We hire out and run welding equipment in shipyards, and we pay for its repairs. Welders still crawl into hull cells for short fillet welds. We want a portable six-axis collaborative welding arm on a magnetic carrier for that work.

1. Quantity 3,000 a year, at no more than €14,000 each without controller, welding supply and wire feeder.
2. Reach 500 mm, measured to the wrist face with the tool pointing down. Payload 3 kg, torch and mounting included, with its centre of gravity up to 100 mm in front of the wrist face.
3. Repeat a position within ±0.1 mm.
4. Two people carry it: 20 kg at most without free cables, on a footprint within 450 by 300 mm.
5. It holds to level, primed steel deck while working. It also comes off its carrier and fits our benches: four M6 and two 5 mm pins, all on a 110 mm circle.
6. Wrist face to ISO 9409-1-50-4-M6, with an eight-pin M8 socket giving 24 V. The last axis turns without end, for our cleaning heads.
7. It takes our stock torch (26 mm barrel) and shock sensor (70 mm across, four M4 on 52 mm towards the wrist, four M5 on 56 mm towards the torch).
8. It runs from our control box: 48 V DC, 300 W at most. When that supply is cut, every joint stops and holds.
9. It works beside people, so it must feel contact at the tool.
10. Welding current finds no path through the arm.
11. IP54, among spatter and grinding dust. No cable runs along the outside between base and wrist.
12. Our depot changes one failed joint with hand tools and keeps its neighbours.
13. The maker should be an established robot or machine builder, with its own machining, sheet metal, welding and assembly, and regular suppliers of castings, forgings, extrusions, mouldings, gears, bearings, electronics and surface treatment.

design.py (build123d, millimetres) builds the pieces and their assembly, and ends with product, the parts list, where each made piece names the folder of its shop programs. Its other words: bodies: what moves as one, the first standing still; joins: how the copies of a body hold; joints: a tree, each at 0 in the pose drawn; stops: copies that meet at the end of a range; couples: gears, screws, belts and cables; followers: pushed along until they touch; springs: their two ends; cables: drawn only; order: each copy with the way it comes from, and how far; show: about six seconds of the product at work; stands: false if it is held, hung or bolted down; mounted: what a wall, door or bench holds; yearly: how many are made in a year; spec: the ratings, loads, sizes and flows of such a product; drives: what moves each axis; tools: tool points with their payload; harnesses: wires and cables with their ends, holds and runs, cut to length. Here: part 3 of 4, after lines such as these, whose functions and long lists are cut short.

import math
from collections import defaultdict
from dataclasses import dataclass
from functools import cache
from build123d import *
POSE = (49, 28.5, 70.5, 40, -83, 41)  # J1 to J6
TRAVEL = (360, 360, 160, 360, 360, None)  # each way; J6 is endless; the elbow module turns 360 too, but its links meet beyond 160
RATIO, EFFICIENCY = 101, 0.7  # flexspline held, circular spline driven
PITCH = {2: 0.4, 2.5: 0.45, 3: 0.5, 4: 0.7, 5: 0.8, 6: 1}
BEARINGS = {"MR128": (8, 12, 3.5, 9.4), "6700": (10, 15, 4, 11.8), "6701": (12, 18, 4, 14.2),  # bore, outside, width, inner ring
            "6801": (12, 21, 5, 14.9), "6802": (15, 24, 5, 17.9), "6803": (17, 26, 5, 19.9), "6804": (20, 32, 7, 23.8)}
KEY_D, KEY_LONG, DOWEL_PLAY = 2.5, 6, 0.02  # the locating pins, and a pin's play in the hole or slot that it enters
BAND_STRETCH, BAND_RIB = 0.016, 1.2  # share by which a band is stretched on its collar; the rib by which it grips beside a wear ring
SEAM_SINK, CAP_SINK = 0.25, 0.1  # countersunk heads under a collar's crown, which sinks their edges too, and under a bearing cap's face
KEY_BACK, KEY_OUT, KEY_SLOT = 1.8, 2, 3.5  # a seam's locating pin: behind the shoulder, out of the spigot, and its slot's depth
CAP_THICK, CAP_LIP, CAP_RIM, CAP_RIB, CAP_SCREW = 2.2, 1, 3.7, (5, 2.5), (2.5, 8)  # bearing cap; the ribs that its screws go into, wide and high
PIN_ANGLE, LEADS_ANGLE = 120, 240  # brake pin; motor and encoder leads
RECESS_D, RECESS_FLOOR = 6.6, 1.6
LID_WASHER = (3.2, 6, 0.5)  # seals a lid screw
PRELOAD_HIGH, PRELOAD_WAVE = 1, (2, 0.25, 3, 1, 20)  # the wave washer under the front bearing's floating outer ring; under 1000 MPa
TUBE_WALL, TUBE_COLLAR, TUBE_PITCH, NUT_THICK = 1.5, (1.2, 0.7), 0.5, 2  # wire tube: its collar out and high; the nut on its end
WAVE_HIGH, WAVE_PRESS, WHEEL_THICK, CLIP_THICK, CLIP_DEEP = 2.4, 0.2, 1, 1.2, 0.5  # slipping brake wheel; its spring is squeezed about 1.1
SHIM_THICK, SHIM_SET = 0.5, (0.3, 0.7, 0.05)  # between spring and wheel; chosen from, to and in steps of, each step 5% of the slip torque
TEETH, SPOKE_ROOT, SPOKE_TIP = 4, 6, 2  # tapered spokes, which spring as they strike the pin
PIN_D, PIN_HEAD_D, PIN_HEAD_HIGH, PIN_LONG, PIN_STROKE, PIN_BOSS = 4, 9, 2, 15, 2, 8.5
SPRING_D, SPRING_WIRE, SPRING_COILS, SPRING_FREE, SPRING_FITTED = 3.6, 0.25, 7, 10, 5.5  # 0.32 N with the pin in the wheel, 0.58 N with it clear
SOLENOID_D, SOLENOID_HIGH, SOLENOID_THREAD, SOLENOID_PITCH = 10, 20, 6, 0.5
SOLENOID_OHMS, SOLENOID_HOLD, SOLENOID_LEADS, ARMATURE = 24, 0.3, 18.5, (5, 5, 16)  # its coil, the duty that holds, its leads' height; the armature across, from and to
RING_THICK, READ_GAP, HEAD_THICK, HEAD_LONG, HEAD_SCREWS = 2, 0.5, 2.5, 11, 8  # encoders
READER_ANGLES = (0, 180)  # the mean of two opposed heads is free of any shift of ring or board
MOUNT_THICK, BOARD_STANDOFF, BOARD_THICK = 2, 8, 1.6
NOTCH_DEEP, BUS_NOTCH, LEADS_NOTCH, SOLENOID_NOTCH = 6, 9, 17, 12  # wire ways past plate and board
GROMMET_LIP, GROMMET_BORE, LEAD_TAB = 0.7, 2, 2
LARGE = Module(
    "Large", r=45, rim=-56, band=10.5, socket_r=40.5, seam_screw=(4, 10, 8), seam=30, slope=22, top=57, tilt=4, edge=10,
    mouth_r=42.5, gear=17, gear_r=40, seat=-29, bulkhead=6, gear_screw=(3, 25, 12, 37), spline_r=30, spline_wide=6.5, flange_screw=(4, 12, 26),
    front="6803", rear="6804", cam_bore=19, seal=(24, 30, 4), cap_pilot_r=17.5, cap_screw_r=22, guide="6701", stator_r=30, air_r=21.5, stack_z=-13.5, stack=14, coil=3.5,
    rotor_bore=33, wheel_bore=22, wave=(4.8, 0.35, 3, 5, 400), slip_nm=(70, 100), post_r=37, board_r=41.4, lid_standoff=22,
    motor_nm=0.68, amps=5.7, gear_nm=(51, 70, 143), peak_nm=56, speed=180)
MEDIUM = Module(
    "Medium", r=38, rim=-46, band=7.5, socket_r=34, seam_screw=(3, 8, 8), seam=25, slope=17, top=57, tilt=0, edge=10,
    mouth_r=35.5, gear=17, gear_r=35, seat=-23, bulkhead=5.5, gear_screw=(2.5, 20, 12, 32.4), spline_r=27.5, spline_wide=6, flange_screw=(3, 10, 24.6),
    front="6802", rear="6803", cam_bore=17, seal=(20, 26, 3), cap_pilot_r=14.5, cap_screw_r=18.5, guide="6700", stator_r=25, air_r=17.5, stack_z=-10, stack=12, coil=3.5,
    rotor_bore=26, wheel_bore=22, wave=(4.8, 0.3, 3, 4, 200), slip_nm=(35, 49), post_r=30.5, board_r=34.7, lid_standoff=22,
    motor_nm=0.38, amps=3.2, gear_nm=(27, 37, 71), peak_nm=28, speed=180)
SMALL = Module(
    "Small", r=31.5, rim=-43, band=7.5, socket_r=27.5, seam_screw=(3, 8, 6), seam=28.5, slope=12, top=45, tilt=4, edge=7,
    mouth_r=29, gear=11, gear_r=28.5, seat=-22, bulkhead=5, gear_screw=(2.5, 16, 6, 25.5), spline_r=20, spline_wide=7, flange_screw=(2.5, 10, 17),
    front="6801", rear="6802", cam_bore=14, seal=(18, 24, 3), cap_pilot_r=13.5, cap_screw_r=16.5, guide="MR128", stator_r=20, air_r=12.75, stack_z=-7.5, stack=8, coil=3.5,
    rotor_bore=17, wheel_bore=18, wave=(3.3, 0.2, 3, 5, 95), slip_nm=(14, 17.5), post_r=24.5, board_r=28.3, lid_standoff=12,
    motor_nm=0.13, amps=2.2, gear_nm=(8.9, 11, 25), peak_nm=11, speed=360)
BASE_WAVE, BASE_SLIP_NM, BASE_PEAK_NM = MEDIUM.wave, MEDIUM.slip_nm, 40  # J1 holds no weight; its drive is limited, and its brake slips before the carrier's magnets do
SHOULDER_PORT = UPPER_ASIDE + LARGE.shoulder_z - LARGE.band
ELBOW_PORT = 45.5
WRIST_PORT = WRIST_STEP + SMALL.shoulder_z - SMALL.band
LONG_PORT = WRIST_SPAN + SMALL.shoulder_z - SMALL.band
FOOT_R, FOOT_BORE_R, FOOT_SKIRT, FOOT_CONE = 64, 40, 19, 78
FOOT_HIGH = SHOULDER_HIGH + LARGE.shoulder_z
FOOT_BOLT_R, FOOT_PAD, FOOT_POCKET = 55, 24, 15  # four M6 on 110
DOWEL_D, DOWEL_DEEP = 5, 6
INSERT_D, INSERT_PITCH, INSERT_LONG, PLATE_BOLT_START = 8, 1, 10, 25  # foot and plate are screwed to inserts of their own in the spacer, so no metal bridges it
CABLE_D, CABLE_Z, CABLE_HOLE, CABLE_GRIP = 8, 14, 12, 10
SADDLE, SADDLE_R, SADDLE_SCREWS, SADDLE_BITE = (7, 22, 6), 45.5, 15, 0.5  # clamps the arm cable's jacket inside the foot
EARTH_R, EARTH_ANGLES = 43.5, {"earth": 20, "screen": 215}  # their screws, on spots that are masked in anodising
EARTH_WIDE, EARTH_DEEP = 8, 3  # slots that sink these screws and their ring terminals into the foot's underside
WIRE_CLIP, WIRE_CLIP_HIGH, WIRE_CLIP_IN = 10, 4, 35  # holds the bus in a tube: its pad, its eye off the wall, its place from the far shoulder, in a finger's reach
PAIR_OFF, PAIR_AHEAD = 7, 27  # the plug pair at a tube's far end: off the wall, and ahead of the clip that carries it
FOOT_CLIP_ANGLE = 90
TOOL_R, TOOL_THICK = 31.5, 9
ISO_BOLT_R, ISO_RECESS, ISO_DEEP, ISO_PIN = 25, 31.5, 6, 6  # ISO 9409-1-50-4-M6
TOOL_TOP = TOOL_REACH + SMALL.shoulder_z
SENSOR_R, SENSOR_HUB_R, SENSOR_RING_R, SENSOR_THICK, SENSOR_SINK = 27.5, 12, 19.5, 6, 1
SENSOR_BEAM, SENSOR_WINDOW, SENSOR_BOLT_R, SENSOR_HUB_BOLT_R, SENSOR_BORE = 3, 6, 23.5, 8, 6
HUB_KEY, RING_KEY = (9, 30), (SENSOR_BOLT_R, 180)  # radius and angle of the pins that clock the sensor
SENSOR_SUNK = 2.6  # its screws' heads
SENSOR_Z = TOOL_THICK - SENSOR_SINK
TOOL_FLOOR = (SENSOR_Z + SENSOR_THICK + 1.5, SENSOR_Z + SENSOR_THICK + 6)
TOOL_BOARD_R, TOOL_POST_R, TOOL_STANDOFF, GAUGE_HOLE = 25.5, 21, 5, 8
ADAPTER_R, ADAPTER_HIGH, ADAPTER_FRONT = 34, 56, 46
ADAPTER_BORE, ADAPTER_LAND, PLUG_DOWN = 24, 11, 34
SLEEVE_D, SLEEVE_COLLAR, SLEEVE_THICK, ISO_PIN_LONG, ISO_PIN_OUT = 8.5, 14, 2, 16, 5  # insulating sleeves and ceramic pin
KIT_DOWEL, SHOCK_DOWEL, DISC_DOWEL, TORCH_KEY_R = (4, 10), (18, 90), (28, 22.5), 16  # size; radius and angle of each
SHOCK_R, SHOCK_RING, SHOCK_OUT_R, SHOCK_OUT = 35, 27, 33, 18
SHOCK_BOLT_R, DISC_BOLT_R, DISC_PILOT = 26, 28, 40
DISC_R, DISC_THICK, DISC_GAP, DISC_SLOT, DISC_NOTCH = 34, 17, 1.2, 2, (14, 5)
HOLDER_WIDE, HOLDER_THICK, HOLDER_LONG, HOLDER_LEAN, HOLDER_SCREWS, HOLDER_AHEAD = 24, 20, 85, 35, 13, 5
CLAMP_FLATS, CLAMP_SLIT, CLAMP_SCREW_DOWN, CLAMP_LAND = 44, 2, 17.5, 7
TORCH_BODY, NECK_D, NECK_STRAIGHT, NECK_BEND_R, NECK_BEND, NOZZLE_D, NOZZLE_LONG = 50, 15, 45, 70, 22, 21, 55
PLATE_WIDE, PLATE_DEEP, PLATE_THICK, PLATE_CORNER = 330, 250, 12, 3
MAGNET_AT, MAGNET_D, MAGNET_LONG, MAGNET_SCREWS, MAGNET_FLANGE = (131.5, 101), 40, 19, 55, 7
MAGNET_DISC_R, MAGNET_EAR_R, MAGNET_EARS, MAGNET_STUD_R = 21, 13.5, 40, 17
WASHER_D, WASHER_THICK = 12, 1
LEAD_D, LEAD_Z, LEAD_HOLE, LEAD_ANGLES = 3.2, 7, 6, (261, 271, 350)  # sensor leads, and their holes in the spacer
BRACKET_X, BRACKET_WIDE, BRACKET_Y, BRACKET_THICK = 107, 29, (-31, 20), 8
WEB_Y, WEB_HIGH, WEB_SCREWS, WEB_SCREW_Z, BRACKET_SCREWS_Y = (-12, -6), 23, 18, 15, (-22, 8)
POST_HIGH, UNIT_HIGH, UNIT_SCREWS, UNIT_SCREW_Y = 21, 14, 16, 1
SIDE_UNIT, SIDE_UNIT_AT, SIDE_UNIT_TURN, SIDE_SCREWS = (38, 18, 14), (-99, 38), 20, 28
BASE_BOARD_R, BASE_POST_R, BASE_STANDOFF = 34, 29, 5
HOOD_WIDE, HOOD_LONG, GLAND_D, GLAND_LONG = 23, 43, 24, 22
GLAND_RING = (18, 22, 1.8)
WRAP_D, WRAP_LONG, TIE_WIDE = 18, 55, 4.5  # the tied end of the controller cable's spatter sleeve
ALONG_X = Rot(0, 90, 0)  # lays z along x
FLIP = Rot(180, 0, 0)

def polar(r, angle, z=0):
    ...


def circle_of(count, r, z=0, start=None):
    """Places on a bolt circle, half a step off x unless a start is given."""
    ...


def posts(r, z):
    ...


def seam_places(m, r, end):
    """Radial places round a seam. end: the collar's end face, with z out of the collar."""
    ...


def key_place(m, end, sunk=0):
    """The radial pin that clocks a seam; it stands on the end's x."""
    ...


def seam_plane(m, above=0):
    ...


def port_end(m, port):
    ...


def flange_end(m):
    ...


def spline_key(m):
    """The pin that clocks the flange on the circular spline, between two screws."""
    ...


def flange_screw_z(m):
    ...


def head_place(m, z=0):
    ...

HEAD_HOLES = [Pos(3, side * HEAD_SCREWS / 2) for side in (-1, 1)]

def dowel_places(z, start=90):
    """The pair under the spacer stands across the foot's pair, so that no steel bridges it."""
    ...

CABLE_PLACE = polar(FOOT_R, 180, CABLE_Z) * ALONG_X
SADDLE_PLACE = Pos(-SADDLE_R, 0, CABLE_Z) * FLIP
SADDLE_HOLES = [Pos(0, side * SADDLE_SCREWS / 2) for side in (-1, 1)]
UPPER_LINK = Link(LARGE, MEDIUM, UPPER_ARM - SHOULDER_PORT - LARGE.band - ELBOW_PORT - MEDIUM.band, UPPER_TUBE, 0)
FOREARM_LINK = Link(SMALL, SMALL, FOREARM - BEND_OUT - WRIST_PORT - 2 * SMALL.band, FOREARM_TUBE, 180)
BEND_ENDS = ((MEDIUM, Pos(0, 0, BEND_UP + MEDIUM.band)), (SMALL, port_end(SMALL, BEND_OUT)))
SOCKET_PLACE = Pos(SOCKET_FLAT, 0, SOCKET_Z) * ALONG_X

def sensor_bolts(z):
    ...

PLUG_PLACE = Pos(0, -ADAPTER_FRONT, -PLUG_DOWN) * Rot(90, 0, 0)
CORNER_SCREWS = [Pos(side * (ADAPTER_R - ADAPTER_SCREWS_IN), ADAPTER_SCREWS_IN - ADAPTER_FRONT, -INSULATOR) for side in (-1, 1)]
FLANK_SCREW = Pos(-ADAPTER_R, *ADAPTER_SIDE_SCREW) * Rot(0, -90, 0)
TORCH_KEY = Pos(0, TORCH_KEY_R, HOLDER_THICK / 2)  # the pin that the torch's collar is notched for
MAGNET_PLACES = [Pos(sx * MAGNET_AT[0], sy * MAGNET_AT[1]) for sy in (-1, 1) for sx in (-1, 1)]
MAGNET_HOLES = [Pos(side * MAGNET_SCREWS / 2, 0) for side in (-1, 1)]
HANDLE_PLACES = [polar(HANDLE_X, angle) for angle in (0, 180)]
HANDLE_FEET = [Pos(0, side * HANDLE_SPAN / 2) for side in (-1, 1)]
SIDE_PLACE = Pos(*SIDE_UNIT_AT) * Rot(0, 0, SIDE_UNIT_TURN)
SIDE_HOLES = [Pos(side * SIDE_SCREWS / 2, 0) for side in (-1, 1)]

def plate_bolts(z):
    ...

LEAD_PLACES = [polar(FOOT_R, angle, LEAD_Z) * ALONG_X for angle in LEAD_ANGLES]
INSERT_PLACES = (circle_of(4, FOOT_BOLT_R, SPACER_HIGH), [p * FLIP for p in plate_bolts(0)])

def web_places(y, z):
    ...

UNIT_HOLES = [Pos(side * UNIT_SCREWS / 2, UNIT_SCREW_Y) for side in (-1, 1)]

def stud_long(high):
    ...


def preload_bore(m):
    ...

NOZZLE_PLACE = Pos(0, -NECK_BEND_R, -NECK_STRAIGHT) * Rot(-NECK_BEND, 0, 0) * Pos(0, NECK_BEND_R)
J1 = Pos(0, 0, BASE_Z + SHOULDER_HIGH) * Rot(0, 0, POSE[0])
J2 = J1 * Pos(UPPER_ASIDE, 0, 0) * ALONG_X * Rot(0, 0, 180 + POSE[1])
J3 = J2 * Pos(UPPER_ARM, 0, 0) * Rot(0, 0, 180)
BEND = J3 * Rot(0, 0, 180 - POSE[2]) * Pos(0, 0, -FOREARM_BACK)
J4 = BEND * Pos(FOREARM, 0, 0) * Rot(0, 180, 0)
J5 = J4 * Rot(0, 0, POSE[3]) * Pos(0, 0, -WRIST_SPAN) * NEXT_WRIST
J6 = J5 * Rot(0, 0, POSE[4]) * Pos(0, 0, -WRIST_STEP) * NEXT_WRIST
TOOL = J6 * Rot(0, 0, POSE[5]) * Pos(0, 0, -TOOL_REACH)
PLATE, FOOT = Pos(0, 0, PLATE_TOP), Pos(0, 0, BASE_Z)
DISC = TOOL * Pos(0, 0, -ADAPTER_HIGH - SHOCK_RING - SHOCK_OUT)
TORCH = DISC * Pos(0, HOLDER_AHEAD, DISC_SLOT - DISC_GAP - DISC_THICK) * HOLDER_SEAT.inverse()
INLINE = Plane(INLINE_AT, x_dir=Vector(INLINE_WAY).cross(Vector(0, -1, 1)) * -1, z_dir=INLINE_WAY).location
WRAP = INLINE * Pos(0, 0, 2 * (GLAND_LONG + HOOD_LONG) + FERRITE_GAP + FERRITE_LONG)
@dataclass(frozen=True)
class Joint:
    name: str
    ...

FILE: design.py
JOINTS = (
    Joint("base", LARGE, J1, "Large housing", SHOULDER_PORT, "shoulder", "carrier", -POSE[0]),
    Joint("shoulder", LARGE, J2, "Large housing", SHOULDER_PORT, "upper arm", "shoulder", -POSE[1]),
    Joint("elbow", MEDIUM, J3, "Medium housing", ELBOW_PORT, "upper arm", "forearm", -POSE[2]),
    Joint("wrist 1", SMALL, J4, "Small housing", WRIST_PORT, "forearm", "wrist 1 link", POSE[3]),
    Joint("wrist 2", SMALL, J5, "Long port housing", LONG_PORT, "wrist 1 link", "wrist 2 link", POSE[4]),
    Joint("wrist 3", SMALL, J6, "Small housing", WRIST_PORT, "wrist 2 link", "tool end", POSE[5]))

pieces, places, bodies = {}, defaultdict(list), defaultdict(list)
joins, joints, couples, followers, drives, stops, springs, order = ([] for _ in range(8))
wired = defaultdict(dict)  # the copies that harnesses end on

ALUMINIUM, DIE_CAST, PHENOLIC = "aluminium 6061-T6", "aluminium A380", "phenolic laminate"
GREY, BLUE, BRIGHT, BLACK = "#8e8a82 paint", "#a9d0e4 plastic", "aluminium", "#1e1e20 anodised aluminium"


def at(place, *point):
    return [round(v, 3) for v in (place * Pos(*point)).position]


def way(place, *direction):
    return [round(v, 6) for v in (place * Pos(*(direction or (0, 0, 1)))).position - place.position]


def made(name, material, finish, **more):
    pieces[name] = {"folder": name.lower().replace(" ", "_"), "material": material, "finish": finish, **more}
    return name


def bought(name, sold_as, material=None, finish=None, grams=None, **more):
    pieces[name] = {"bought": sold_as, **({"material": material, "finish": finish, "grams": grams} if material else {}), **more}
    return name


def threads(mouths, d, depth, male=False, pitch=None):
    return [{"male": male, "d": d, "pitch": pitch or PITCH[d], "from": at(p, 0, 0, 0), "to": at(p, 0, 0, -depth)} for p in mouths]


def cap(thread, length):
    """Screws, standoffs, solenoids and sockets go in with threadlocker, which also seals their holes; the screws of lids and torch clamp go in dry."""
    return bought(f"Cap screw M{thread}x{length}", f"ISO4762 M{thread}x{length}")


def button(thread, length):
    name = bought(f"Button screw M{thread}x{length}", f"ISO7380 M{thread}x{length}")
    pieces[name]["finish"] = "stainless steel"
    return name


def countersunk(thread, length, use="Seam"):
    return bought(f"{use} screw M{thread}x{length}", f"countersunk hexalobular screw DIN 965 M{thread} x {length}, with threadlocker", "steel", "zinc steel", {2.5: 0.3, 3: 0.5, 4: 1.2}[thread],
                  threads=threads([Pos(0, 0, -thread * 0.6)], thread, length - thread * 0.6, male=True))


def wave_washer(name, bore, sizes, high):
    wide, thick, waves, turns, newtons = sizes
    nested = f"{turns} nested turns, " * (turns > 1)
    sold_as = f"wave spring washer {bore + 2 * wide:g} x {bore:g} x {thick}, {waves} waves, {nested}{newtons} N at {high} high"
    return bought(name, sold_as, "spring steel", "bright steel", round(0.025 * (bore + wide) * wide * thick * turns, 1), flexible=True)


def standoff(high):
    stud = stud_long(high)
    return bought(f"Standoff M3x{high}", f"male-female hexagon standoff M3 x {high} + {stud}, 5.5 across flats, brass", "brass", "brass", round(0.22 * high, 1),
                  threads=threads([Pos()], 3, stud, male=True) + threads([Pos(0, 0, high)], 3, stud))


def copy(name, body, place):
    places[name].append(place)
    bodies[body].append(f"{name}-{len(places[name])}")
    return bodies[body][-1]


def put(steps, copies, place, travel):
    """The copies come from the side that the place's z points to."""
    steps.append({"put": list(copies), "from": way(place), "travel": travel} if steps else {"put": list(copies)})
    return copies


def fit(steps, name, body, place, travel=30, under=False):
    return put(steps, [copy(name, body, place)], place * FLIP if under else place, travel)[0]


def fit_all(steps, name, body, frame, spots, travel=30):
    return put(steps, [copy(name, body, frame * p) for p in spots], frame * spots[0], travel)


def fit_group(steps, name, group, place, travel):
    steps += [{"group": name, "steps": group}, {"put": ["@" + name], "from": way(place), "travel": travel}]


def fit_bearing(steps, number, inner_body, outer_body, place, travel, under=False):
    """Sealed, and greased for life."""
    sold_as = [f"BEARING {number}"] if number.startswith("68") else ["ball bearing {} ZZ, {} x {} x {}".format(number, *BEARINGS[number]), "bearing steel", "bright steel", {"MR128": 0.5, "6700": 0.7, "6701": 1.4}[number]]
    rings = [copy(bought(f"Bearing {number} {ring} ring", *sold_as), body, place) for ring, body in (("inner", inner_body), ("outer", outer_body))]
    return put(steps, rings, place * FLIP if under else place, travel)


def press_pin(steps, into, body, mouth, name="Locating pin", size=(KEY_D, KEY_LONG)):
    """Presses a dowel in by half its length."""
    d, long = size
    joins.append([fit(steps, bought(name, f"ISO2338 {d}x{long}"), body, mouth * Pos(0, 0, -long / 2), long), into, "press"])


def press_key(steps, into, body, m, end):
    press_pin(steps, into, body, key_place(m, end, KEY_LONG / 2 - KEY_OUT))


def close_seam(m, end, body, turning):
    """Radial screws through a collar into the spigot inside it, then the wear ring and the band over them."""
    thread, length, _ = m.seam_screw
    screw = countersunk(thread, length)
    for place in seam_places(m, m.collar_r - SEAM_SINK, end):
        fit(order, screw, body, place, length + 2)
    if turning:
        ring = copy(made(f"{m.name} wear ring", "PTFE", "white plastic", flexible=True), body, end * Pos(0, 0, 0.1 + BAND_RIB - m.band))
        order.append({"put": [ring], "in_place": "wound"})
    band = copy(made(f"{m.name} {'joint' if turning else 'tube'} band", "rubber NBR", "black rubber"), body, end * Pos(0, 0, 0.1 - m.band))
    order.append({"put": [band], "in_place": "opened"})  # a closed ring, stretched over the barrel and slid onto the seam


def rotor_side(j, steps):
    """Shaft and rotor come first, while an anvil still reaches both ends of the shaft, so that no press force crosses a bearing's balls."""
    m, frame = j.size, j.frame
    rotor, catch, clutch = (f"{j.name} {part}" for part in ("rotor", "brake pin", "brake clutch"))
    rear, _ = fit_bearing(steps, m.rear, rotor, j.body, frame * Pos(0, 0, m.rear_z), 45, under=True)
    group, seat = [], frame * Pos(0, 0, m.seat)
    cover = fit(group, made(f"{m.name} bearing cap", ALUMINIUM, BRIGHT), j.body, seat)
    seal = fit(group, bought(f"{m.name} shaft seal", "rotary shaft seal {} x {} x {}, nbr".format(*m.seal), "rubber", "black rubber", 2), j.body, seat, 8, under=True)
    fit_group(steps, f"{j.name} bearing cap", group, frame * FLIP, 40)
    fit_all(steps, countersunk(*CAP_SCREW, "Bearing cap"), j.body, seat, [p * FLIP for p in posts(m.cap_screw_r, CAP_SINK)], 40)
    shaft = fit(steps, made(f"{m.name} input shaft", "alloy steel 42CrMo4", "bright steel"), rotor, frame, 70, under=True)
    pin_place = frame * polar(m.pin_r, PIN_ANGLE)
    spring = fit(steps, made("Brake spring", "stainless steel 304", "stainless steel"), j.body, pin_place * Pos(0, 0, m.spring_z), 70)
    pin = fit(steps, made("Brake pin", "alloy steel 42CrMo4", "bright steel"), catch, pin_place * Pos(0, 0, m.pin_z), 65)
    group = []
    hub = fit(group, made(f"{m.name} rotor hub", "free-cutting steel 11SMnPb30", "blackened steel"), rotor, frame)
    magnets = fit(group, bought(f"{m.name} rotor", motor_name(m), "steel ring with neodymium magnets", "nickel", {LARGE: 67, MEDIUM: 41, SMALL: 18}[m]), rotor, frame * Pos(0, 0, m.stack_z), 20, under=True)
    size, wave, slip = ("Base", BASE_WAVE, BASE_SLIP_NM) if j is JOINTS[0] else (m.name, m.wave, m.slip_nm)
    fit(group, wave_washer(f"{size} wave washer", m.wave_bore, wave, WAVE_HIGH), rotor, frame * Pos(0, 0, m.wave_z), 12)
    sold_as = "shim ring DIN 988 {} x {} x {}, hardened, with MoS2 paste; chosen from {} to {} in steps of {} until the brake slips at {} to {} N m".format(*m.shim, *SHIM_SET, *slip)
    shim = fit(group, bought(f"{size} brake shim", sold_as, "spring steel", "bright steel", 0.9 if m is SMALL else 1.7), rotor, frame * Pos(0, 0, m.wheel_z - SHIM_THICK), 12)
    wheel = fit(group, made(f"{m.name} brake wheel", "spring steel", "blackened steel"), clutch, frame * polar(0, PIN_ANGLE + 180 / TEETH, m.wheel_z), 12)
    fit(group, bought(f"Circlip {m.wheel_bore}", f"shaft circlip DIN 471 {m.wheel_bore} x 1.2, groove {m.wheel_bore - 1} x 1.3", "spring steel", "blackened spring steel", 1.2, flexible=True),
        rotor, frame * Pos(0, 0, m.wheel_z + WHEEL_THICK), 12)
    ring = fit(group, bought(f"{m.name} motor encoder ring", f"magnetic encoder ring {2 * m.ring_r:g} x {m.wheel_bore - 2} H7, incremental, on a press-fit steel hub", "steel", "dark grey plastic", 6),
               rotor, frame * Pos(0, 0, m.ring_z), 8)
    fit_group(steps, f"{j.name} rotor set", group, frame, 75)
    joins.extend([[rear, shaft, "press"], [seal, cover, "press"], [magnets, hub, "glue"], [ring, hub, "press"], [hub, shaft, "press"]])
    joints.extend([{"name": rotor, "type": "hinge", "on": j.body, "moves": rotor, "at": at(frame, 0, 0, m.rear_z), "axis": way(frame)},
                   {"name": clutch, "type": "hinge", "on": rotor, "moves": clutch, "at": at(frame, 0, 0, m.wheel_z), "axis": way(frame), "holds_by": [shim, wheel]}])
    springs.append({"copy": spring, "from": [j.body, at(pin_place, 0, 0, m.spring_z)], "to": [catch, at(pin_place, 0, 0, m.spring_z + SPRING_FITTED)]})
    return shaft, magnets, pin

def gear_side(j, steps, shaft):
    """From the output end: the gear unit; then the cam, into the flexspline's toothed mouth, and the front bearing, while an anvil backs the shaft; last the output flange."""
    m, frame, out, rotor = j.size, j.frame, j.out_frame, f"{j.name} rotor"
    grams = dict(zip(("flex", "spline", "cam", "outer", "inner"), {LARGE: (52, 64, 40, 205, 165), MEDIUM: (36, 39, 40, 112, 92), SMALL: (22, 33, 17, 86, 55)}[m]))
    unit = "strain wave reducer, {} hat unit {} with crossed roller bearing, 100 to 1, {} N m average, {} peak, {} momentary".format(
        {LARGE: "high-torque", MEDIUM: "short", SMALL: "full-length"}[m], m.gear, *m.gear_nm)  # sizes as built for this arm
    thread, length, r = m.flange_screw
    taps = threads([p * FLIP for p in circle_of(m.seam_screw[2], r, m.spline_z, start=0)], thread, m.spline_wide)
    flex, spline, *_ = put(steps, [
        copy(bought(f"{m.name} flexspline", unit, "alloy steel", "bright steel", grams["flex"]), j.body, frame),
        copy(bought(f"{m.name} circular spline", unit, "ductile iron", "grey steel", grams["spline"], threads=taps), j.out_body, out),
        copy(bought(f"{m.name} output bearing outer ring", unit, "bearing steel", "bright steel", grams["outer"]), j.body, frame),
        copy(bought(f"{m.name} output bearing inner ring", unit, "bearing steel", "bright steel", grams["inner"]), j.out_body, out),
        copy(bought(f"{m.name} output seal", unit, "rubber", "black rubber", 1), j.body, frame * Pos(0, 0, m.race_z + 2.5) * FLIP)], frame * FLIP, 40)
    gear_thread, gear_length, count, gear_r = m.gear_screw
    fit_all(steps, cap(gear_thread, gear_length), j.body, frame, [p * FLIP for p in circle_of(count, gear_r, m.race_z)], 40)
    cam = fit(steps, bought(f"{m.name} wave generator", unit, "bearing steel", "bright steel", grams["cam"]), rotor, frame, 20, under=True)
    front, _ = fit_bearing(steps, m.front, rotor, j.out_body, frame * Pos(0, 0, m.front_z), 12, under=True)
    group = []
    flange = fit(group, made(f"{m.name} output flange", "steel C45", "blackened steel"), j.out_body, out)
    tube = fit(group, made(f"{m.name} wire tube", "stainless steel 303", "stainless steel", threads=threads([Pos(0, 0, m.tube_top)], m.tube_thread, NUT_THICK + 1, True, TUBE_PITCH)), j.out_body, out, 20)
    grommet = fit(group, bought(f"{m.name} grommet", f"push-in grommet for a {m.tube_bore:g} mm bore", "rubber", "black rubber", 0.2), j.out_body, out * Pos(0, 0, m.spigot_z) * FLIP, 8)
    press_pin(group, flange, j.out_body, out * spline_key(m))
    press_key(group, flange, j.out_body, m, out * flange_end(m))
    fit(group, wave_washer(f"{m.name} preload washer", preload_bore(m), PRELOAD_WAVE, PRELOAD_HIGH), j.out_body, out * Pos(0, 0, m.relief_z), 90)
    fit_group(steps, f"{j.name} output", group, frame * FLIP, 95)
    fit_all(steps, cap(thread, length), j.out_body, out, [p * FLIP for p in circle_of(m.seam_screw[2], r, flange_screw_z(m), start=0)], 25)
    joins.extend([[cam, shaft, "press"], [front, shaft, "press"], [tube, flange, "press"], [grommet, tube, "press"]])
    couples.append({"follows": rotor, "drive": j.name, "ratio": -RATIO, "between": [cam, flex if m is LARGE else spline], "unit": True})
    return tube


def lid_side(j, steps, tube, pin):
    """Solenoid, encoders and board go in from the lid end."""
    m, frame = j.size, j.frame
    brake, catch, pin_place = f"{j.name} brake", f"{j.name} brake pin", frame * polar(m.pin_r, PIN_ANGLE)
    group, top = [], m.mount_z + MOUNT_THICK
    plate = fit(group, made(f"{m.name} mounting plate", "aluminium 5052-H32", BRIGHT), j.body, frame * Pos(0, 0, m.mount_z))
    head = fit(group, bought("Motor encoder head", "magnetic encoder read head with lead and two M2 brass inserts, 3.3 V, A and B, 16384 steps", "FR4", "black plastic", 1.5, threads=threads(HEAD_HOLES, 2, HEAD_THICK)),
               j.body, frame * head_place(m, m.mount_z), 6, under=True)
    fit_all(group, cap(2, 4), j.body, frame * head_place(m, top), HEAD_HOLES, 8)
    unit = (f"tubular push solenoid {SOLENOID_D} x {SOLENOID_HIGH}, 12 V 0.55 W holding at {SOLENOID_HOLD:.0%} PWM, {SOLENOID_OHMS} ohm, conical pole, stroke {PIN_STROKE}; "
            "at 80 C 0.9 N at the start of a 0.1 s pull-in on the full 12 V, and 1.5 N held")
    solenoid, plunger = put(group, [
        copy(bought("Brake solenoid", unit, "steel and copper", "zinc steel", 9, threads=threads([Pos()], SOLENOID_THREAD, 3, True, SOLENOID_PITCH)), j.body, pin_place * Pos(0, 0, top)),
        copy(bought("Solenoid plunger", unit, "steel", "steel", 2.2), brake, pin_place * Pos(0, 0, top))], frame, 15)
    fit_group(steps, f"{j.name} mounting", group, frame, 55)
    # It centres the plate on the wire tube before the plate is screwed down. Its greased outer ring slides in the plate, so the crossed rollers alone locate the output along the axis
    fit_bearing(steps, m.guide, j.out_body, j.body, frame * Pos(0, 0, m.guide_z), 40)
    fit_all(steps, standoff(BOARD_STANDOFF), j.body, frame, posts(m.post_r, top), 50)
    fit(steps, bought(f"{m.name} output encoder ring", f"magnetic encoder ring {2 * m.reader_r + 4:g} x {m.tube_thread}, absolute, two tracks", "steel", "dark grey plastic", 7), j.out_body, frame, 40)
    fit(steps, bought(f"{m.name} tube nut", f"thin panel nut M{m.tube_thread} x {TUBE_PITCH}, {m.tube_thread + 2} across flats", "brass", "nickel", 0.8,
                      threads=threads([Pos(0, 0, NUT_THICK)], m.tube_thread, NUT_THICK, pitch=TUBE_PITCH)),
        j.out_body, frame * Pos(0, 0, m.tube_top - NUT_THICK), 40)  # the joint's zero is then taught on a fixture, from the flange's pin to the port's slot
    if j is JOINTS[-1]:
        unit = "capsule slip ring 8.6 with torque arm, four circuits, 48 V 1 A"
        _, turning = put(steps, [copy(bought("Slip ring stator", unit, "PA6-GF30", "black plastic", 2), j.body, frame * Pos(0, 0, m.board_z + BOARD_THICK)),
                                 copy(bought("Slip ring rotor", unit, "PA6-GF30", "brass", 1.5), j.out_body, frame * Pos(0, 0, m.tube_top))], frame, 35)
        joins.append([turning, tube, "press"])
    group = []
    board = fit(group, made(f"{m.name} drive board", "FR4", "green plastic"), j.body, frame * Pos(0, 0, m.board_z))
    readers = put(group, [copy(bought("Output encoder head", "absolute magnetic encoder read head, surface mount, 3.3 V, 19 bit", "FR4", "black plastic", 0.3),
                               j.body, frame * polar(m.reader_r, angle, m.board_z)) for angle in READER_ANGLES], frame * FLIP, 5)
    grommet, = put(group, [copy(bought("Bus grommet", "slit edge grommet for a 9 mm notch in 1.6 mm, cables 2 to 3.5", "silicone", "black rubber", 0.2), j.body, frame * Pos(m.board_r, 0, m.board_z))],
                   frame * ALONG_X, 10)
    fit_group(steps, f"{j.name} electronics", group, frame, 40)
    fit_all(steps, standoff(m.lid_standoff), j.body, frame, posts(m.post_r, m.board_z + BOARD_THICK), 40)
    joins.extend([reader, board, "solder"] for reader in readers)
    joins.append([grommet, board, "press"])  # the grommet's lips straddle the board, and the lid keeps it in its notch
    joints.extend({"name": name, "type": "slide", "on": j.body, "moves": name, "at": at(pin_place, 0, 0, m.pin_z), "axis": way(frame), "range": [0, PIN_STROKE]} for name in (brake, catch))
    followers.append({"joint": catch, "between": [pin, plunger], "toward": 1})
    stops.extend({"joint": brake, "at": end, "between": [plunger, solenoid]} for end in (0, PIN_STROKE))
    wired[j.name].update(board=board, grommet=grommet, head=head, solenoid=solenoid)


def motor_name(m):
    return f"frameless torque motor {2 * m.stator_r} x {m.stack}, bore {m.rotor_bore}, {m.motor_nm} N m, 48 V"


def joint_module(j, side):
    """Builds one module aside, and brings it to the arm from that side."""
    m, k, steps = j.size, JOINTS.index(j), []
    housing = fit(steps, made(j.housing, DIE_CAST, GREY), j.body, j.frame)
    stack_place = j.frame * Pos(0, 0, m.stack_z)
    stator, windings = put(steps, [
        copy(bought(f"{m.name} stator", motor_name(m), "laminated silicon steel, wound", "steel", {LARGE: 128, MEDIUM: 80, SMALL: 37}[m]), j.body, stack_place),
        copy(bought(f"{m.name} windings", motor_name(m), "copper, potted", "copper", {LARGE: 45, MEDIUM: 30, SMALL: 21}[m]), j.body, stack_place)], j.frame, 75)
    joins.append([stator, housing, "glue"])
    sense = 1 if m is LARGE else -1  # the large modules ride on their own outputs
    on, moves = (j.out_body, j.body)[::sense]
    joints.append({"name": j.name, "type": "hinge", "on": on, "moves": moves, "at": at(j.frame, 0, 0, m.race_z), "axis": way(j.frame, 0, 0, sense)})
    if TRAVEL[k]:
        drawn = POSE[k] if k < 3 else -POSE[k]
        joints[-1]["range"] = [-TRAVEL[k] - drawn, TRAVEL[k] - drawn]
    shaft, magnets, pin = rotor_side(j, steps)
    lid_side(j, steps, gear_side(j, steps, shaft), pin)
    peak = m.peak_nm if k else BASE_PEAK_NM
    drives.insert(k, {"joint": j.name, "by": [stator, magnets], "rated": min(m.rated_nm, peak), "peak": peak, "speed": m.speed, "brake": True})
    wired[j.name].update(windings=windings)
    fit_group(order, f"{j.name} module", steps, side, 30)


def build_carrier():
    plate = fit(order, made("Carrier plate", ALUMINIUM, "#94806f anodised aluminium"), "carrier", PLATE)
    for place in (PLATE * p for p in HANDLE_PLACES):
        fit_all(order, bought("Handle washer", "washer NF E 25-514 M5, 5.3 x 12 x 1", "stainless steel", "stainless steel", 0.8), "carrier", place, HANDLE_FEET, 5)
        fit(order, made("Handle", "stainless steel 304", "chrome"), "carrier", place * Pos(0, 0, WASHER_THICK), 10)
        fit_all(order, cap(5, 20), "carrier", place * Pos(0, 0, -PLATE_THICK), [p * FLIP for p in HANDLE_FEET], 25)
    unit = f"switchable fixture magnet {MAGNET_D}, 680 N, with flange and detented knob"  # the four slip at about 80 N m about J1, or 54 with a third of their pull lost; its drive and brake stay under 50
    screw = bought("Magnet screw", unit, "steel", "zinc steel", 0.5, threads=threads([Pos()], 2.5, 10, male=True))
    for k, place in enumerate((PLATE * p for p in MAGNET_PLACES), 1):
        switch = f"magnet {k}"
        _, flange, knob, *_ = put(order, [copy(bought("Magnet body", unit, "steel and neodymium", "nickel", 100, threads=threads(circle_of(4, MAGNET_STUD_R), 2.5, 6)), "carrier", place),
                                          copy(bought("Magnet flange", unit, "PA6-GF30", "#f0cf12 plastic", 14), "carrier", place),
                                          copy(bought("Magnet knob", unit, "PA6-GF30", "black plastic", 12), switch, place * Pos(0, 0, MAGNET_FLANGE)),
                                          *[copy(screw, "carrier", place * p) for p in circle_of(4, MAGNET_STUD_R, MAGNET_FLANGE - 2)]], place, 25)
        fit_all(order, button(4, 16), "carrier", place * Pos(0, 0, MAGNET_FLANGE - 2.5), MAGNET_HOLES, 40)
        joints.append({"name": switch, "type": "hinge", "on": "carrier", "moves": switch, "at": at(place, 0, 0, MAGNET_FLANGE), "axis": [0, 0, 1], "range": [0, 180], "holds_by": [flange, knob]})
    bracket = PLATE * Pos(BRACKET_X, 0)
    fit(order, made("Sensor bracket", ALUMINIUM, BLACK), "carrier", bracket, 10)
    fit_all(order, button(5, 16), "carrier", bracket, [Pos(0, y, BRACKET_THICK - sunk) for y, sunk in zip(BRACKET_SCREWS_Y, (0, 3))], 40)
    fit(order, made("Sensor post", ALUMINIUM, BLACK), "carrier", bracket * Pos(0, 0, BRACKET_THICK), 20)
    fit_all(order, cap(4, 12), "carrier", bracket, web_places(WEB_Y[0], WEB_SCREW_Z), 15)
    fit(order, bought("Front sensor", "laser distance sensor 32 x 29 x 14, 24 V, analogue output, with lead", "ABS", "black plastic", 28), "carrier", bracket * Pos(0, 0, BRACKET_THICK + POST_HIGH), 10)
    fit_all(order, button(4, 20), "carrier", bracket * Pos(0, 0, BRACKET_THICK + POST_HIGH + UNIT_HIGH), UNIT_HOLES, 25)
    fit(order, bought("Side sensor", "laser distance sensor 38 x 18 x 14, 24 V, with supply and signal leads", "ABS", "black plastic", 20), "carrier", PLATE * SIDE_PLACE, 10)
    fit_all(order, cap(3, 20), "carrier", PLATE * SIDE_PLACE * Pos(0, 0, SIDE_UNIT[2] - 3.5), SIDE_HOLES)
    fit_all(order, standoff(BASE_STANDOFF), "carrier", PLATE, posts(BASE_POST_R, 0), 10)
    fit(order, made("Base board", "FR4", "green plastic"), "carrier", PLATE * Pos(0, 0, BASE_STANDOFF), 10)
    fit_all(order, button(3, 5), "carrier", PLATE, posts(BASE_POST_R, BASE_STANDOFF + BOARD_THICK), 10)
    dowel = bought("Foot dowel", f"ISO2338 {DOWEL_D}x{2 * DOWEL_DEEP}")
    joins.extend([pin, plate, "press"] for pin in fit_all(order, dowel, "carrier", PLATE, dowel_places(-DOWEL_DEEP, 0), 10))
    group = []
    spacer = fit(group, made("Insulating spacer", PHENOLIC, "black plastic"), "carrier", PLATE)
    insert = bought("Thread insert", f"screw-in insert M6, outside M{INSERT_D} x {INSERT_PITCH}, {INSERT_LONG} long, with threadlocker", "stainless steel", "stainless steel", 1.6,
                    threads=threads([Pos()], INSERT_D, INSERT_LONG, True, INSERT_PITCH) + threads([Pos()], 6, INSERT_LONG))
    for side in INSERT_PLACES:
        fit_all(group, insert, "carrier", PLATE, side, 15)
    for place in LEAD_PLACES:
        grip = fit(group, bought("Lead grip", f"push-in cable grip for {LEAD_D} mm cable, {LEAD_HOLE} mm hole", "rubber", "black rubber", 0.3), "carrier", PLATE * place, 15)
        joins.append([grip, spacer, "press"])
    fit_group(order, "spacer", group, PLATE, 50)
    fit_all(order, button(6, 20), "carrier", PLATE, [p * FLIP for p in plate_bolts(-PLATE_THICK)], 25)
    joins.extend([pin, spacer, "press"] for pin in fit_all(order, dowel, "carrier", FOOT, dowel_places(-DOWEL_DEEP), 10))
    group = []
    foot = fit(group, made("Foot", ALUMINIUM, BRIGHT), "carrier", FOOT)
    grip = fit(group, bought("Cable grip", "push-in cable grip for 8 mm cable, 12 mm hole", "rubber", "light grey rubber", 2), "carrier", FOOT * CABLE_PLACE, 20)
    joins.append([grip, foot, "press"])
    fit(group, bought("Cable clamp", f"strain relief saddle for {CABLE_D} mm cable, two M3 at {SADDLE_SCREWS}", "PA6-GF30", "black plastic", 1), "carrier", FOOT * SADDLE_PLACE, 20)
    _, wired["foot"]["saddle"] = fit_all(group, cap(3, 12), "carrier", FOOT * SADDLE_PLACE * Pos(0, 0, SADDLE[2]), SADDLE_HOLES, 25)
    for use, angle in EARTH_ANGLES.items():
        wired["foot"][use] = fit(group, button(3, 6), "carrier", FOOT * polar(EARTH_R, angle, EARTH_DEEP - 0.8) * FLIP, 10)
    fit_clip(group, "Foot wire clip", foot, JOINTS[0], "carrier", FOOT * polar(FOOT_BORE_R, FOOT_CLIP_ANGLE, WIRE_CLIP_IN), "foot")
    fit_group(order, "foot", group, FOOT, 40)
    fit_all(order, cap(6, 35), "carrier", FOOT, circle_of(4, FOOT_BOLT_R, FOOT_PAD), 110)


def build_tool_end():
    body, steps = "tool end", []
    flange = fit(steps, made("Tool flange", "aluminium 7075-T6", BRIGHT), body, TOOL)
    press_pin(steps, flange, body, TOOL * polar(*RING_KEY, SENSOR_Z))
    sensor = fit(steps, made("Force sensor", "aluminium 7075-T6", BRIGHT), body, TOOL * Pos(0, 0, SENSOR_Z), 10)
    fit_all(steps, cap(3, 8), body, TOOL, sensor_bolts(SENSOR_Z + SENSOR_THICK - SENSOR_SUNK), 15)
    press_pin(steps, sensor, body, TOOL * polar(*HUB_KEY, TOOL_FLOOR[0]))
    foil = fit(steps, bought("Strain gauge foil", "silicon strain gauges on a foil with lead, six matched half bridges, gauge factor 130, 60 N and 10 N m", "polyimide", "orange plastic", 0.3), body, TOOL * Pos(0, 0, SENSOR_Z + SENSOR_THICK), 5)
    joins.append([foil, sensor, "glue"])
    fit(steps, made("Skirt seal", "foam", "black rubber"), body, TOOL * Pos(0, 0, TOOL_THICK), 10)
    fit(steps, made("Tool housing", ALUMINIUM, BRIGHT), body, TOOL, 15)
    fit_all(steps, cap(3, 10), body, TOOL, circle_of(6, SENSOR_HUB_BOLT_R, TOOL_FLOOR[1], start=0), 45)
    fit_all(steps, standoff(TOOL_STANDOFF), body, TOOL, posts(TOOL_POST_R, TOOL_FLOOR[1]), 40)
    fit(steps, made("Tool board", "FR4", "green plastic"), body, TOOL * Pos(0, 0, TOOL_FLOOR[1] + TOOL_STANDOFF))
    fit_all(steps, button(3, 5), body, TOOL, posts(TOOL_POST_R, TOOL_FLOOR[1] + TOOL_STANDOFF + BOARD_THICK))
    fit(steps, bought("Tool socket", "M8 panel socket, 8 pins", "brass", "nickel", 4, threads=threads([Pos()], 8, 6, True, 0.5) + threads([Pos(0, 0, 8)], 8, 6, True, 1)), body, TOOL * SOCKET_PLACE, 10)
    fit_group(order, "tool end", steps, TOOL * FLIP, 20)


def fit_clip(steps, name, tube, j, body, place, group):
    """Holds the bus that leads to joint j. The bus is pressed in through the far mouth, once the group is on and before that joint shuts it."""
    clip = fit(steps, bought(name, "self-adhesive soft cable clip, cables 2 to 3.5", "silicone", "black rubber", 0.4), body, place, 70)
    joins.append([clip, tube, "glue"])
    wired[j.name].update(clip={"by": clip, "at": at(place, -WIRE_CLIP_HIGH, 0, 0), "along": way(place), "after": "@" + group}, clip_place=place)


def fit_tube(name, link, j, end):
    """The tube that leads to joint j."""
    group = []
    tube = fit(group, made(name, ALUMINIUM, BRIGHT), j.body, end)
    for m, place in link.ends:
        press_key(group, tube, j.body, m, end * place)
    fit_clip(group, "Wire clip", tube, j, j.body, end * polar(link.sizes[1], 180 - link.twist, link.long - WIRE_CLIP_IN), name.lower())
    fit_group(order, name.lower(), group, end, 15)


def build_arm():
    base, shoulder, elbow, *wrists = JOINTS
    joint_module(base, J1)
    close_seam(LARGE, FOOT * Pos(0, 0, FOOT_HIGH), "carrier", True)
    joint_module(shoulder, J2)
    close_seam(LARGE, J1 * port_end(LARGE, SHOULDER_PORT), "shoulder", True)
    end = J2 * port_end(LARGE, SHOULDER_PORT)
    fit_tube("Upper arm tube", UPPER_LINK, elbow, end)
    close_seam(LARGE, end, "upper arm", False)
    joint_module(elbow, end)
    close_seam(MEDIUM, J3 * port_end(MEDIUM, ELBOW_PORT), "upper arm", False)
    fit(order, made("Elbow bend", DIE_CAST, GREY), "forearm", BEND, 15, under=True)
    close_seam(MEDIUM, BEND * BEND_ENDS[0][1], "forearm", True)
    end = BEND * BEND_ENDS[1][1]
    fit_tube("Forearm tube", FOREARM_LINK, wrists[0], end)
    close_seam(SMALL, end, "forearm", False)
    for j in wrists:
        end = j.frame * port_end(SMALL, j.port)
        joint_module(j, end * FLIP)
        close_seam(SMALL, end, j.body, j is not wrists[0])
    build_tool_end()
    close_seam(SMALL, TOOL * Pos(0, 0, TOOL_TOP), "tool end", True)
    for j in JOINTS[:-1]:  # each is slipped round the threaded bus and pressed into the board
        m, own = j.size, wired[j.name]
        own["middle"] = fit(order, bought(f"{m.name} axis grommet", f"slit grommet for a {m.tube_d} mm hole in 1.6 mm, cables 2 to 3.5", "silicone", "black rubber", 0.3),
                            j.body, j.frame * Pos(0, 0, m.board_z), 5)
        joins.append([own["middle"], own["board"], "press"])
    for j in JOINTS:
        m = j.size
        group = []
        lid = fit(group, made(f"{m.name} lid", "PC-ABS V0", BLUE), j.body, j.frame)
        gasket, = put(group, [copy(made(f"{m.name} lid gasket", "foam", "black rubber"), j.body, j.frame * seam_plane(m).location)], j.frame * FLIP, 10)
        joins.append([gasket, lid, "glue"])
        fit_group(order, f"{j.name} lid", group, j.frame, 45)
        fit_all(order, bought("Lid washer", "nylon washer {} x {} x {}".format(*LID_WASHER), "PA6", "white plastic", 0.01), j.body, j.frame, posts(m.post_r, m.boss_z + RECESS_FLOOR), 15)
        fit_all(order, button(3, 6), j.body, j.frame, posts(m.post_r, m.boss_z + RECESS_FLOOR + LID_WASHER[2]), 20)


def build_torch():
    body = "tool end"
    group = []
    adapter = fit(group, made("Torch adapter", ALUMINIUM, BRIGHT), body, TOOL)
    dowel = fit(group, bought("Tool dowel", f"ceramic dowel pin {ISO_PIN} h6 x {ISO_PIN_LONG}", "zirconia ceramic", "white plastic", 2.7), body, TOOL * Pos(ISO_BOLT_R, 0, ISO_PIN_OUT - ISO_PIN_LONG), 15)
    joins.append([dowel, adapter, "glue"])
    press_pin(group, adapter, body, TOOL * polar(*SHOCK_DOWEL, -ADAPTER_HIGH) * FLIP, "Torch dowel", KIT_DOWEL)
    fit_all(group, button(4, 8), body, TOOL, CORNER_SCREWS, 12)
    fit(group, cap(3, 5), body, TOOL * FLANK_SCREW, 10)
    fit(group, made("Torch insulator", PHENOLIC, "black plastic"), body, TOOL, 12)
    fit(group, bought("Shock sensor socket", "M12 panel socket, 4 pins", "brass", "nickel", 11, threads=threads([Pos()], 12, 10, True, 1) + threads([Pos(0, 0, 8)], 12, 6, True, 1)), body, TOOL * PLUG_PLACE, 15)
    fit_group(order, "adapter", group, TOOL * FLIP, 15)
    fit_all(order, bought("Insulating sleeve", f"insulating sleeve for M6, {SLEEVE_D} across, collar {SLEEVE_COLLAR}", "FR4", "beige plastic", 1), body, TOOL,
            [p * FLIP for p in circle_of(4, ISO_BOLT_R, -ADAPTER_LAND)], 70)
    fit_all(order, cap(6, 20), body, TOOL, [p * FLIP for p in circle_of(4, ISO_BOLT_R, -ADAPTER_LAND - SLEEVE_THICK)], 70)
    unit = "torch shock sensor 70, break contact 24 V"
    put(order, [copy(bought("Shock sensor ring", unit, "aluminium", "#0d5590 anodised aluminium", 290), body, TOOL * Pos(0, 0, -ADAPTER_HIGH)),
                copy(bought("Shock sensor flange", unit, "aluminium", BRIGHT, 150, threads=threads([p * FLIP for p in circle_of(4, DISC_BOLT_R)], 5, 10)), body, DISC)], TOOL * FLIP, 10)
    fit_all(order, cap(4, 30), body, TOOL, [p * FLIP for p in circle_of(4, SHOCK_BOLT_R, 5 - ADAPTER_HIGH - SHOCK_RING, start=0)], 60)
    group, low = [], -DISC_GAP - DISC_THICK
    holder = fit(group, made("Torch holder", ALUMINIUM, BRIGHT), body, TORCH)
    press_pin(group, holder, body, TORCH * TORCH_KEY)
    disc = fit(group, made("Holder disc", ALUMINIUM, BRIGHT), body, DISC, 10)
    press_pin(group, disc, body, DISC * polar(*DISC_DOWEL), "Torch dowel", KIT_DOWEL)
    fit_all(group, cap(5, 16), body, DISC, [Pos(side * HOLDER_SCREWS / 2, 0, low + DISC_SLOT + 8) for side in (-1, 1)])
    fit_group(order, "holder", group, TOOL * FLIP, 10)
    fit_all(order, cap(5, 20), body, DISC, [p * FLIP for p in circle_of(4, DISC_BOLT_R, low + DISC_NOTCH[1])])
    unit, neck = "air-cooled robot MIG torch 350 A, 22 degree neck", TORCH * Pos(0, 0, -TORCH_BODY)
    torch = fit(order, bought("Torch body", unit, "brass in PA6-GF30", "black plastic", 260), body, TORCH, 70)
    fit(order, cap(4, 16), body, TORCH * Pos(CLAMP_LAND, -CLAMP_SCREW_DOWN) * ALONG_X)
    joins.append([torch, holder, "clamp"])
    put(order, [copy(bought("Torch neck", unit, "copper in a steel jacket", "blackened steel", 110), body, neck),
                copy(bought("Contact tip", unit, "copper", "copper", 24), body, neck * NOZZLE_PLACE),
                copy(bought("Gas nozzle", unit, "copper", "copper", 55), body, neck * NOZZLE_PLACE)], TORCH * FLIP, 10)
    fit(order, bought("Tool plug", "M8 angled plug, 8 pins", "TPU", "black plastic", 7, threads=threads([Pos(0, 0, 2) * FLIP], 8, 6, pitch=1)), body, TOOL * SOCKET_PLACE, 10)
    fit(order, bought("Shock sensor plug", "M12 angled plug, 4 pins", "TPU", "black plastic", 16, threads=threads([Pos(0, 0, 2) * FLIP], 12, 6, pitch=1)), body, TOOL * PLUG_PLACE, 10)


def build_connector():
    """It hangs on the arm cable, and is listed with the carrier"""
    unit, far = "inline connector, 7 poles, with latch, ferrite and tied sleeve", INLINE * Pos(0, 0, 2 * (GLAND_LONG + HOOD_LONG))
    parts = [("Arm connector", "PC", "#c4c7cc plastic", 45, INLINE), ("Controller connector", "PC", "#c4c7cc plastic", 50, far * FLIP), ("Ferrite", "ferrite in PA6", "#e6e2d8 plastic", 55, far),
             *[("Gland ring", "PA6", "dark grey plastic", 0.3, end * Pos(0, 0, GLAND_LONG - 5 - GLAND_RING[2])) for end in (INLINE, far * FLIP)],
             ("Cable wrap", "PVC", "black plastic", 8, WRAP), ("Cable tie", "PA6", "white plastic", 0.5, WRAP * polar(0, 0, WRAP_LONG - TIE_WIDE))]
    put(order, [copy(bought(name, unit, *entry), "carrier", place) for name, *entry, place in parts], INLINE, 20)


build_carrier()
build_arm()
build_torch()
build_connector()

# ================================================================ wiring
# 48 V, 6 A: from the control box, whose stop button and contactors cut it, by the arm cable to the base board and its 6 A fuse, and on by the bus
#   through all six drive boards; every wire and plug on the way bears 6 A. A 0.75 A fuse on the last board feeds slip ring and tool board.
#   Above 53 V a chopper on the base board, behind a 1.5 A fuse and a thermal fuse, burns what the motors give back. The bus also carries the twisted RS-485 pair,
#   which a TVS array clamps on every board; a board in reset keeps off it.
# 12 V, 0.6 A and 3.3 V, 0.15 A: stepped down on each drive board. Its bridge feeds the motor (J3), a low-side switch the brake solenoid (J4: 0.5 A to pull in, 0.15 A held);
#   the motor encoder plugs into J5, and the output encoder's two heads are soldered on. The 12 V stops under 40 V, which no coasting motor
#   reaches (38 V), so a cut supply always drops the brakes. A second controller checks the first, and switches the 12 V of gate drivers and brake.
# 24 V, 0.6 A: made on the tool board for the M8 socket, whose input 0 reads the shock sensor; a quiet 3 V feeds the strain gauges (J3).
# 24 V, 0.6 A: made on the base board for the two distance sensors (J4 to J6, no two plugs alike), which its controller reads and reports on the bus.
BUS = (("+48V", "red"), ("GND", "black"), ("BUS_A", "white"), ("BUS_B", "orange"))
STAR_QUAD = (0, 2, 1, 3)  # their order round the twisted bundle
TOOL_PINS = (("AI2", "white"), ("AI3", "brown"), ("DI1", "green"), ("DI0", "yellow"), ("+24V", "grey"), ("DO1", "pink"), ("DO0", "blue"), ("GND", "red"))
GAUGE_NETS = ("+3V0", "G1", "G2", "G3", "G4", "G5", "G6", "GND")
ARM_BUS, WRIST_BUS, TOOL_BUS = (20, 22, ((1,), (2,), (3,), (4,))), (24, 28, ((1, 2), (3, 4), (5,), (6,))), (28, 28, ((1,), (2,), (3,), (4,)))  # AWG of power and data; pins by net
BUS_AMPS, TOOL_AMPS = (6, 6, 6, 5.4, 3.7, 2), 0.4  # into each joint, with all behind it at rated power, as far as the supply gives
BUS_LONG = {"base": (45, 165, 44), "shoulder": (42, 200, 44), "upper arm": (42, 148, 17), "elbow": (110, 37),  # free lengths between plugs, clips and grommets
            "forearm": (45, 250, 20), "wrist 1": (90, 25), "wrist 2": (26, 124, 25), "wrist 3": (26, 105, 25)}
BUS_PAIRS = {MEDIUM: ("Mini-Fit 2x2", 18), SMALL: ("Micro-Fit 2x3", 14)}  # the plug pair before elbow and wrist 1, and the radius of the pigtail's coil
PIGTAIL_COIL = ((140, -3), (80, -3), (20, -3), (-40, -4))  # angle and depth in the tube
LEADS_LONG = {LARGE: (66, 22, 70), MEDIUM: (62, 19, 60), SMALL: (49, 14, 40)}  # motor, brake, encoder
LOOP_HIGH = {LARGE: 24, MEDIUM: 22, SMALL: 13.5}  # wires over the board
PORT_WAY = ((2, 0, 3),)  # where the bus enters a port: outside the barrel, y and z
PORT_BOW = ((0, 7, 6), (2, 21, -3), (3, 21, -20), (3, 6, -23), (0, -1, -9))  # a slack loop in the base's port lengthens the run that twists
TAIL_LOOP = ((-14, -8, 22), (-14, -16, 42), (-16, -4, 58), (-14, 8, 42))  # the arm cable's tail in the foot
SAME_NETS = "no key is needed: both bus sockets carry the same nets on the same pins"
harnesses = []


def plug(board, ref, **more):
    return {"board": board, "ref": ref, **more}


def wire_end(on, place, by="lead", **more):
    """Wires leave along the place's x, side by side along its y."""
    return {"on": on, "by": by, "at": at(place, 0, 0, 0), "out": way(place, 1, 0, 0), "row": way(place, 0, 1, 0), **more}


def pin_to_pin(cores):
    return [[net, f"a.{k}", f"b.{k}", size, amps] for k, (net, size, amps) in enumerate(cores, 1)]


def harness(name, after, a, b, via, cover=None, **more):
    run = ["a", *via, "b"]
    harnesses.append({"name": name.capitalize(), "after": after, "ends": {"a": a, "b": b}, "runs": [{"via": run, "cover": cover} if cover else run], **more})


def bus_wires(kind, amps, far_pins=None, plus="+48V"):
    """Fine-stranded and without a jacket, so that they bear the joints' twist. They are fitted at mid travel.
    The bundle is twisted as a star quad: BUS_A and BUS_B lie opposite each other between the power wires, whose fields then cancel on the pair."""
    power, data, pins = kind
    return [[BUS[k][0] if k else plus, f"a.{a}", f"b.{b}", f"AWG{power if k < 2 else data} PTFE flex {BUS[k][1]}", amps / len(pins[k]) if k < 2 else 0.05]
            for k in STAR_QUAD for a, b in zip(pins[k], (far_pins or pins)[k])]


def loop_to(j, ref, start):
    """The top of the arch from a place over the board to one of its sockets."""
    m = j.size
    x, y, _ = m.socket(ref)
    return at(j.frame, (x + start.position.X) / 2, (y + start.position.Y) / 2, m.board_z + BOARD_THICK + LOOP_HIGH[m] * (0.75 if ref == "J5" else 1))


def module_leads(j):
    m, own, after = j.size, wired[j.name], f"@{j.name} electronics"
    side, notch_r = j.frame * Rot(0, 0, LEADS_ANGLE), m.board_r - NOTCH_DEEP / 2
    rise = lambda ref, y: [at(side, notch_r, y, m.mount_z + MOUNT_THICK + 2), at(side, notch_r, y, m.board_z + 4), loop_to(j, ref, polar(notch_r, LEADS_ANGLE) * Pos(0, y))]
    motor, brake, encoder = LEADS_LONG[m]
    harness(f"{j.name} motor", own["windings"], wire_end(own["windings"], side * Pos(notch_r, 0, m.stack_top + LEAD_TAB) * Rot(0, -90, 0)), plug(own["board"], "J3", after=after),
            [motor, *rise("J3", 3)],
            wires=pin_to_pin((phase, f"AWG{24 if m is SMALL else 20} PTFE {colour}", m.amps) for phase, colour in zip("UVW", ("red", "white", "black"))))
    coil = polar(m.pin_r, PIN_ANGLE, m.mount_z + MOUNT_THICK + SOLENOID_LEADS) * polar(SOLENOID_D / 2, 120)
    harness(f"{j.name} brake", after, wire_end(own["solenoid"], j.frame * coil), plug(own["board"], "J4"), [brake],
            wires=pin_to_pin((net, f"AWG28 PTFE {colour}", 12 * SOLENOID_HOLD / SOLENOID_OHMS) for net, colour in (("SAFE_12V", "red"), ("BRAKE", "blue"))))
    harness(f"{j.name} encoder", after, wire_end(own["head"], side * Pos(m.ring_r + HEAD_LONG / 2, -4, m.mount_z - HEAD_THICK / 2)), plug(own["board"], "J5"), [encoder, *rise("J5", -5)],
            None if m is SMALL else "shrink", wires=pin_to_pin((net, f"AWG30 PTFE {colour}", 0.03) for net, colour in (("+3V3", "red"), ("GND", "black"), ("ENC_A", "yellow"), ("ENC_B", "green"))))

def by_axis(j):
    """End, way and holds of the bus from a drive board out through the hollow shaft. Its bare contacts are pushed up the straight wire tube, and then get grommet and housing."""
    m, own, hold = j.size, wired[j.name], f"{j.name} axis"
    return (plug(own["board"], "J1", after=own["middle"], fitted_in_place=True, keyed=SAME_NETS), [loop_to(j, "J1", Pos()), hold, *[at(j.frame, 0, 0, z) for z in (m.seat, m.spigot_z - 1)]],
            {hold: {"by": own["middle"], "at": at(j.frame, 0, 0, m.board_z + BOARD_THICK / 2), "along": way(j.frame), "after": own["middle"]}})


def by_port(j, beyond=PORT_WAY):
    """The same out through the side port. It is led through the window on the bench, before plate and board go in, and then slipped into the slit grommet."""
    m, own, hold, after = j.size, wired[j.name], f"{j.name} grommet", f"@{j.name} electronics"
    x = m.board_r - NOTCH_DEEP / 2
    port = [(m.r + out, y, z) for out, y, z in beyond]
    return (plug(own["board"], "J2", after=after, keyed=SAME_NETS), [loop_to(j, "J2", Pos(x, 0)), hold, *[at(j.frame, *p) for p in [(x, 0, m.mount_z + 1), *port]]],
            {hold: {"by": own["grommet"], "at": at(j.frame, x, 0, m.board_z + BOARD_THICK / 2), "along": way(j.frame), "after": after}})


def by_pair(j, tube):
    """The two halves of the plug pair in the tube's mouth before joint j. They are mated with the module held off the seam; its pigtail then coils into the tube."""
    own, (kind, coil_r) = wired[j.name], BUS_PAIRS[j.size]
    mouth = own["clip_place"] * Pos(-PAIR_OFF, 0, PAIR_AHEAD)
    half = lambda sense, other: {"by": kind, "body": j.body, "at": at(mouth, 0, 0, 0), "out": way(mouth, 0, 0, sense), "row": way(mouth, 0, 1, 0), "mates": other.capitalize()}
    coil = [at(j.frame * port_end(j.size, j.port) * polar(coil_r, angle), 0, 0, z) for angle, z in PIGTAIL_COIL]
    return (half(-1, f"{j.name} bus.a"), ["clip"], {"clip": own["clip"]}), (half(1, f"{tube} bus.b"), coil, {})


def lay_bus(name, after, near, far, k, between=()):
    """One harness on the way into joint k."""
    lengths = iter(BUS_LONG[name])
    via = [next(lengths)]
    for leg in [*near[1], *between, *far[1][::-1]]:
        via += [leg, next(lengths)] if isinstance(leg, str) else [leg]
    harness(f"{name} bus", after, near[0], far[0], via, "twisted", holds=near[2] | far[2], wires=bus_wires(WRIST_BUS if JOINTS[k].size is SMALL else ARM_BUS, BUS_AMPS[k]))


def wire_bus():
    base, shoulder, elbow, *wrists = JOINTS
    lay_bus("base", "@spacer", (plug("Base board-1", "J2"), ["clip"], {"clip": wired["base"]["clip"]}), by_axis(base), 0)
    lay_bus("shoulder", "@base output", by_port(base, PORT_BOW), by_axis(shoulder), 1)
    in_tube, pigtail = by_pair(elbow, "upper arm")
    lay_bus("upper arm", "@shoulder output", by_port(shoulder), in_tube, 2, [at(J2, SHOULDER_PORT, 0, 0)])
    lay_bus("elbow", "@elbow output", pigtail, by_port(elbow), 2)
    in_tube, pigtail = by_pair(wrists[0], "forearm")
    lay_bus("forearm", "@elbow electronics", by_axis(elbow), in_tube, 3, [at(BEND, 12, 0, 14)])
    lay_bus("wrist 1", "@wrist 1 output", pigtail, by_port(wrists[0]), 3)
    for k, j in enumerate(wrists[1:], 4):
        lay_bus(j.name, f"@{j.name} output", by_axis(JOINTS[k - 1]), by_port(j), k, [at(j.frame, j.port, 0, 0)])
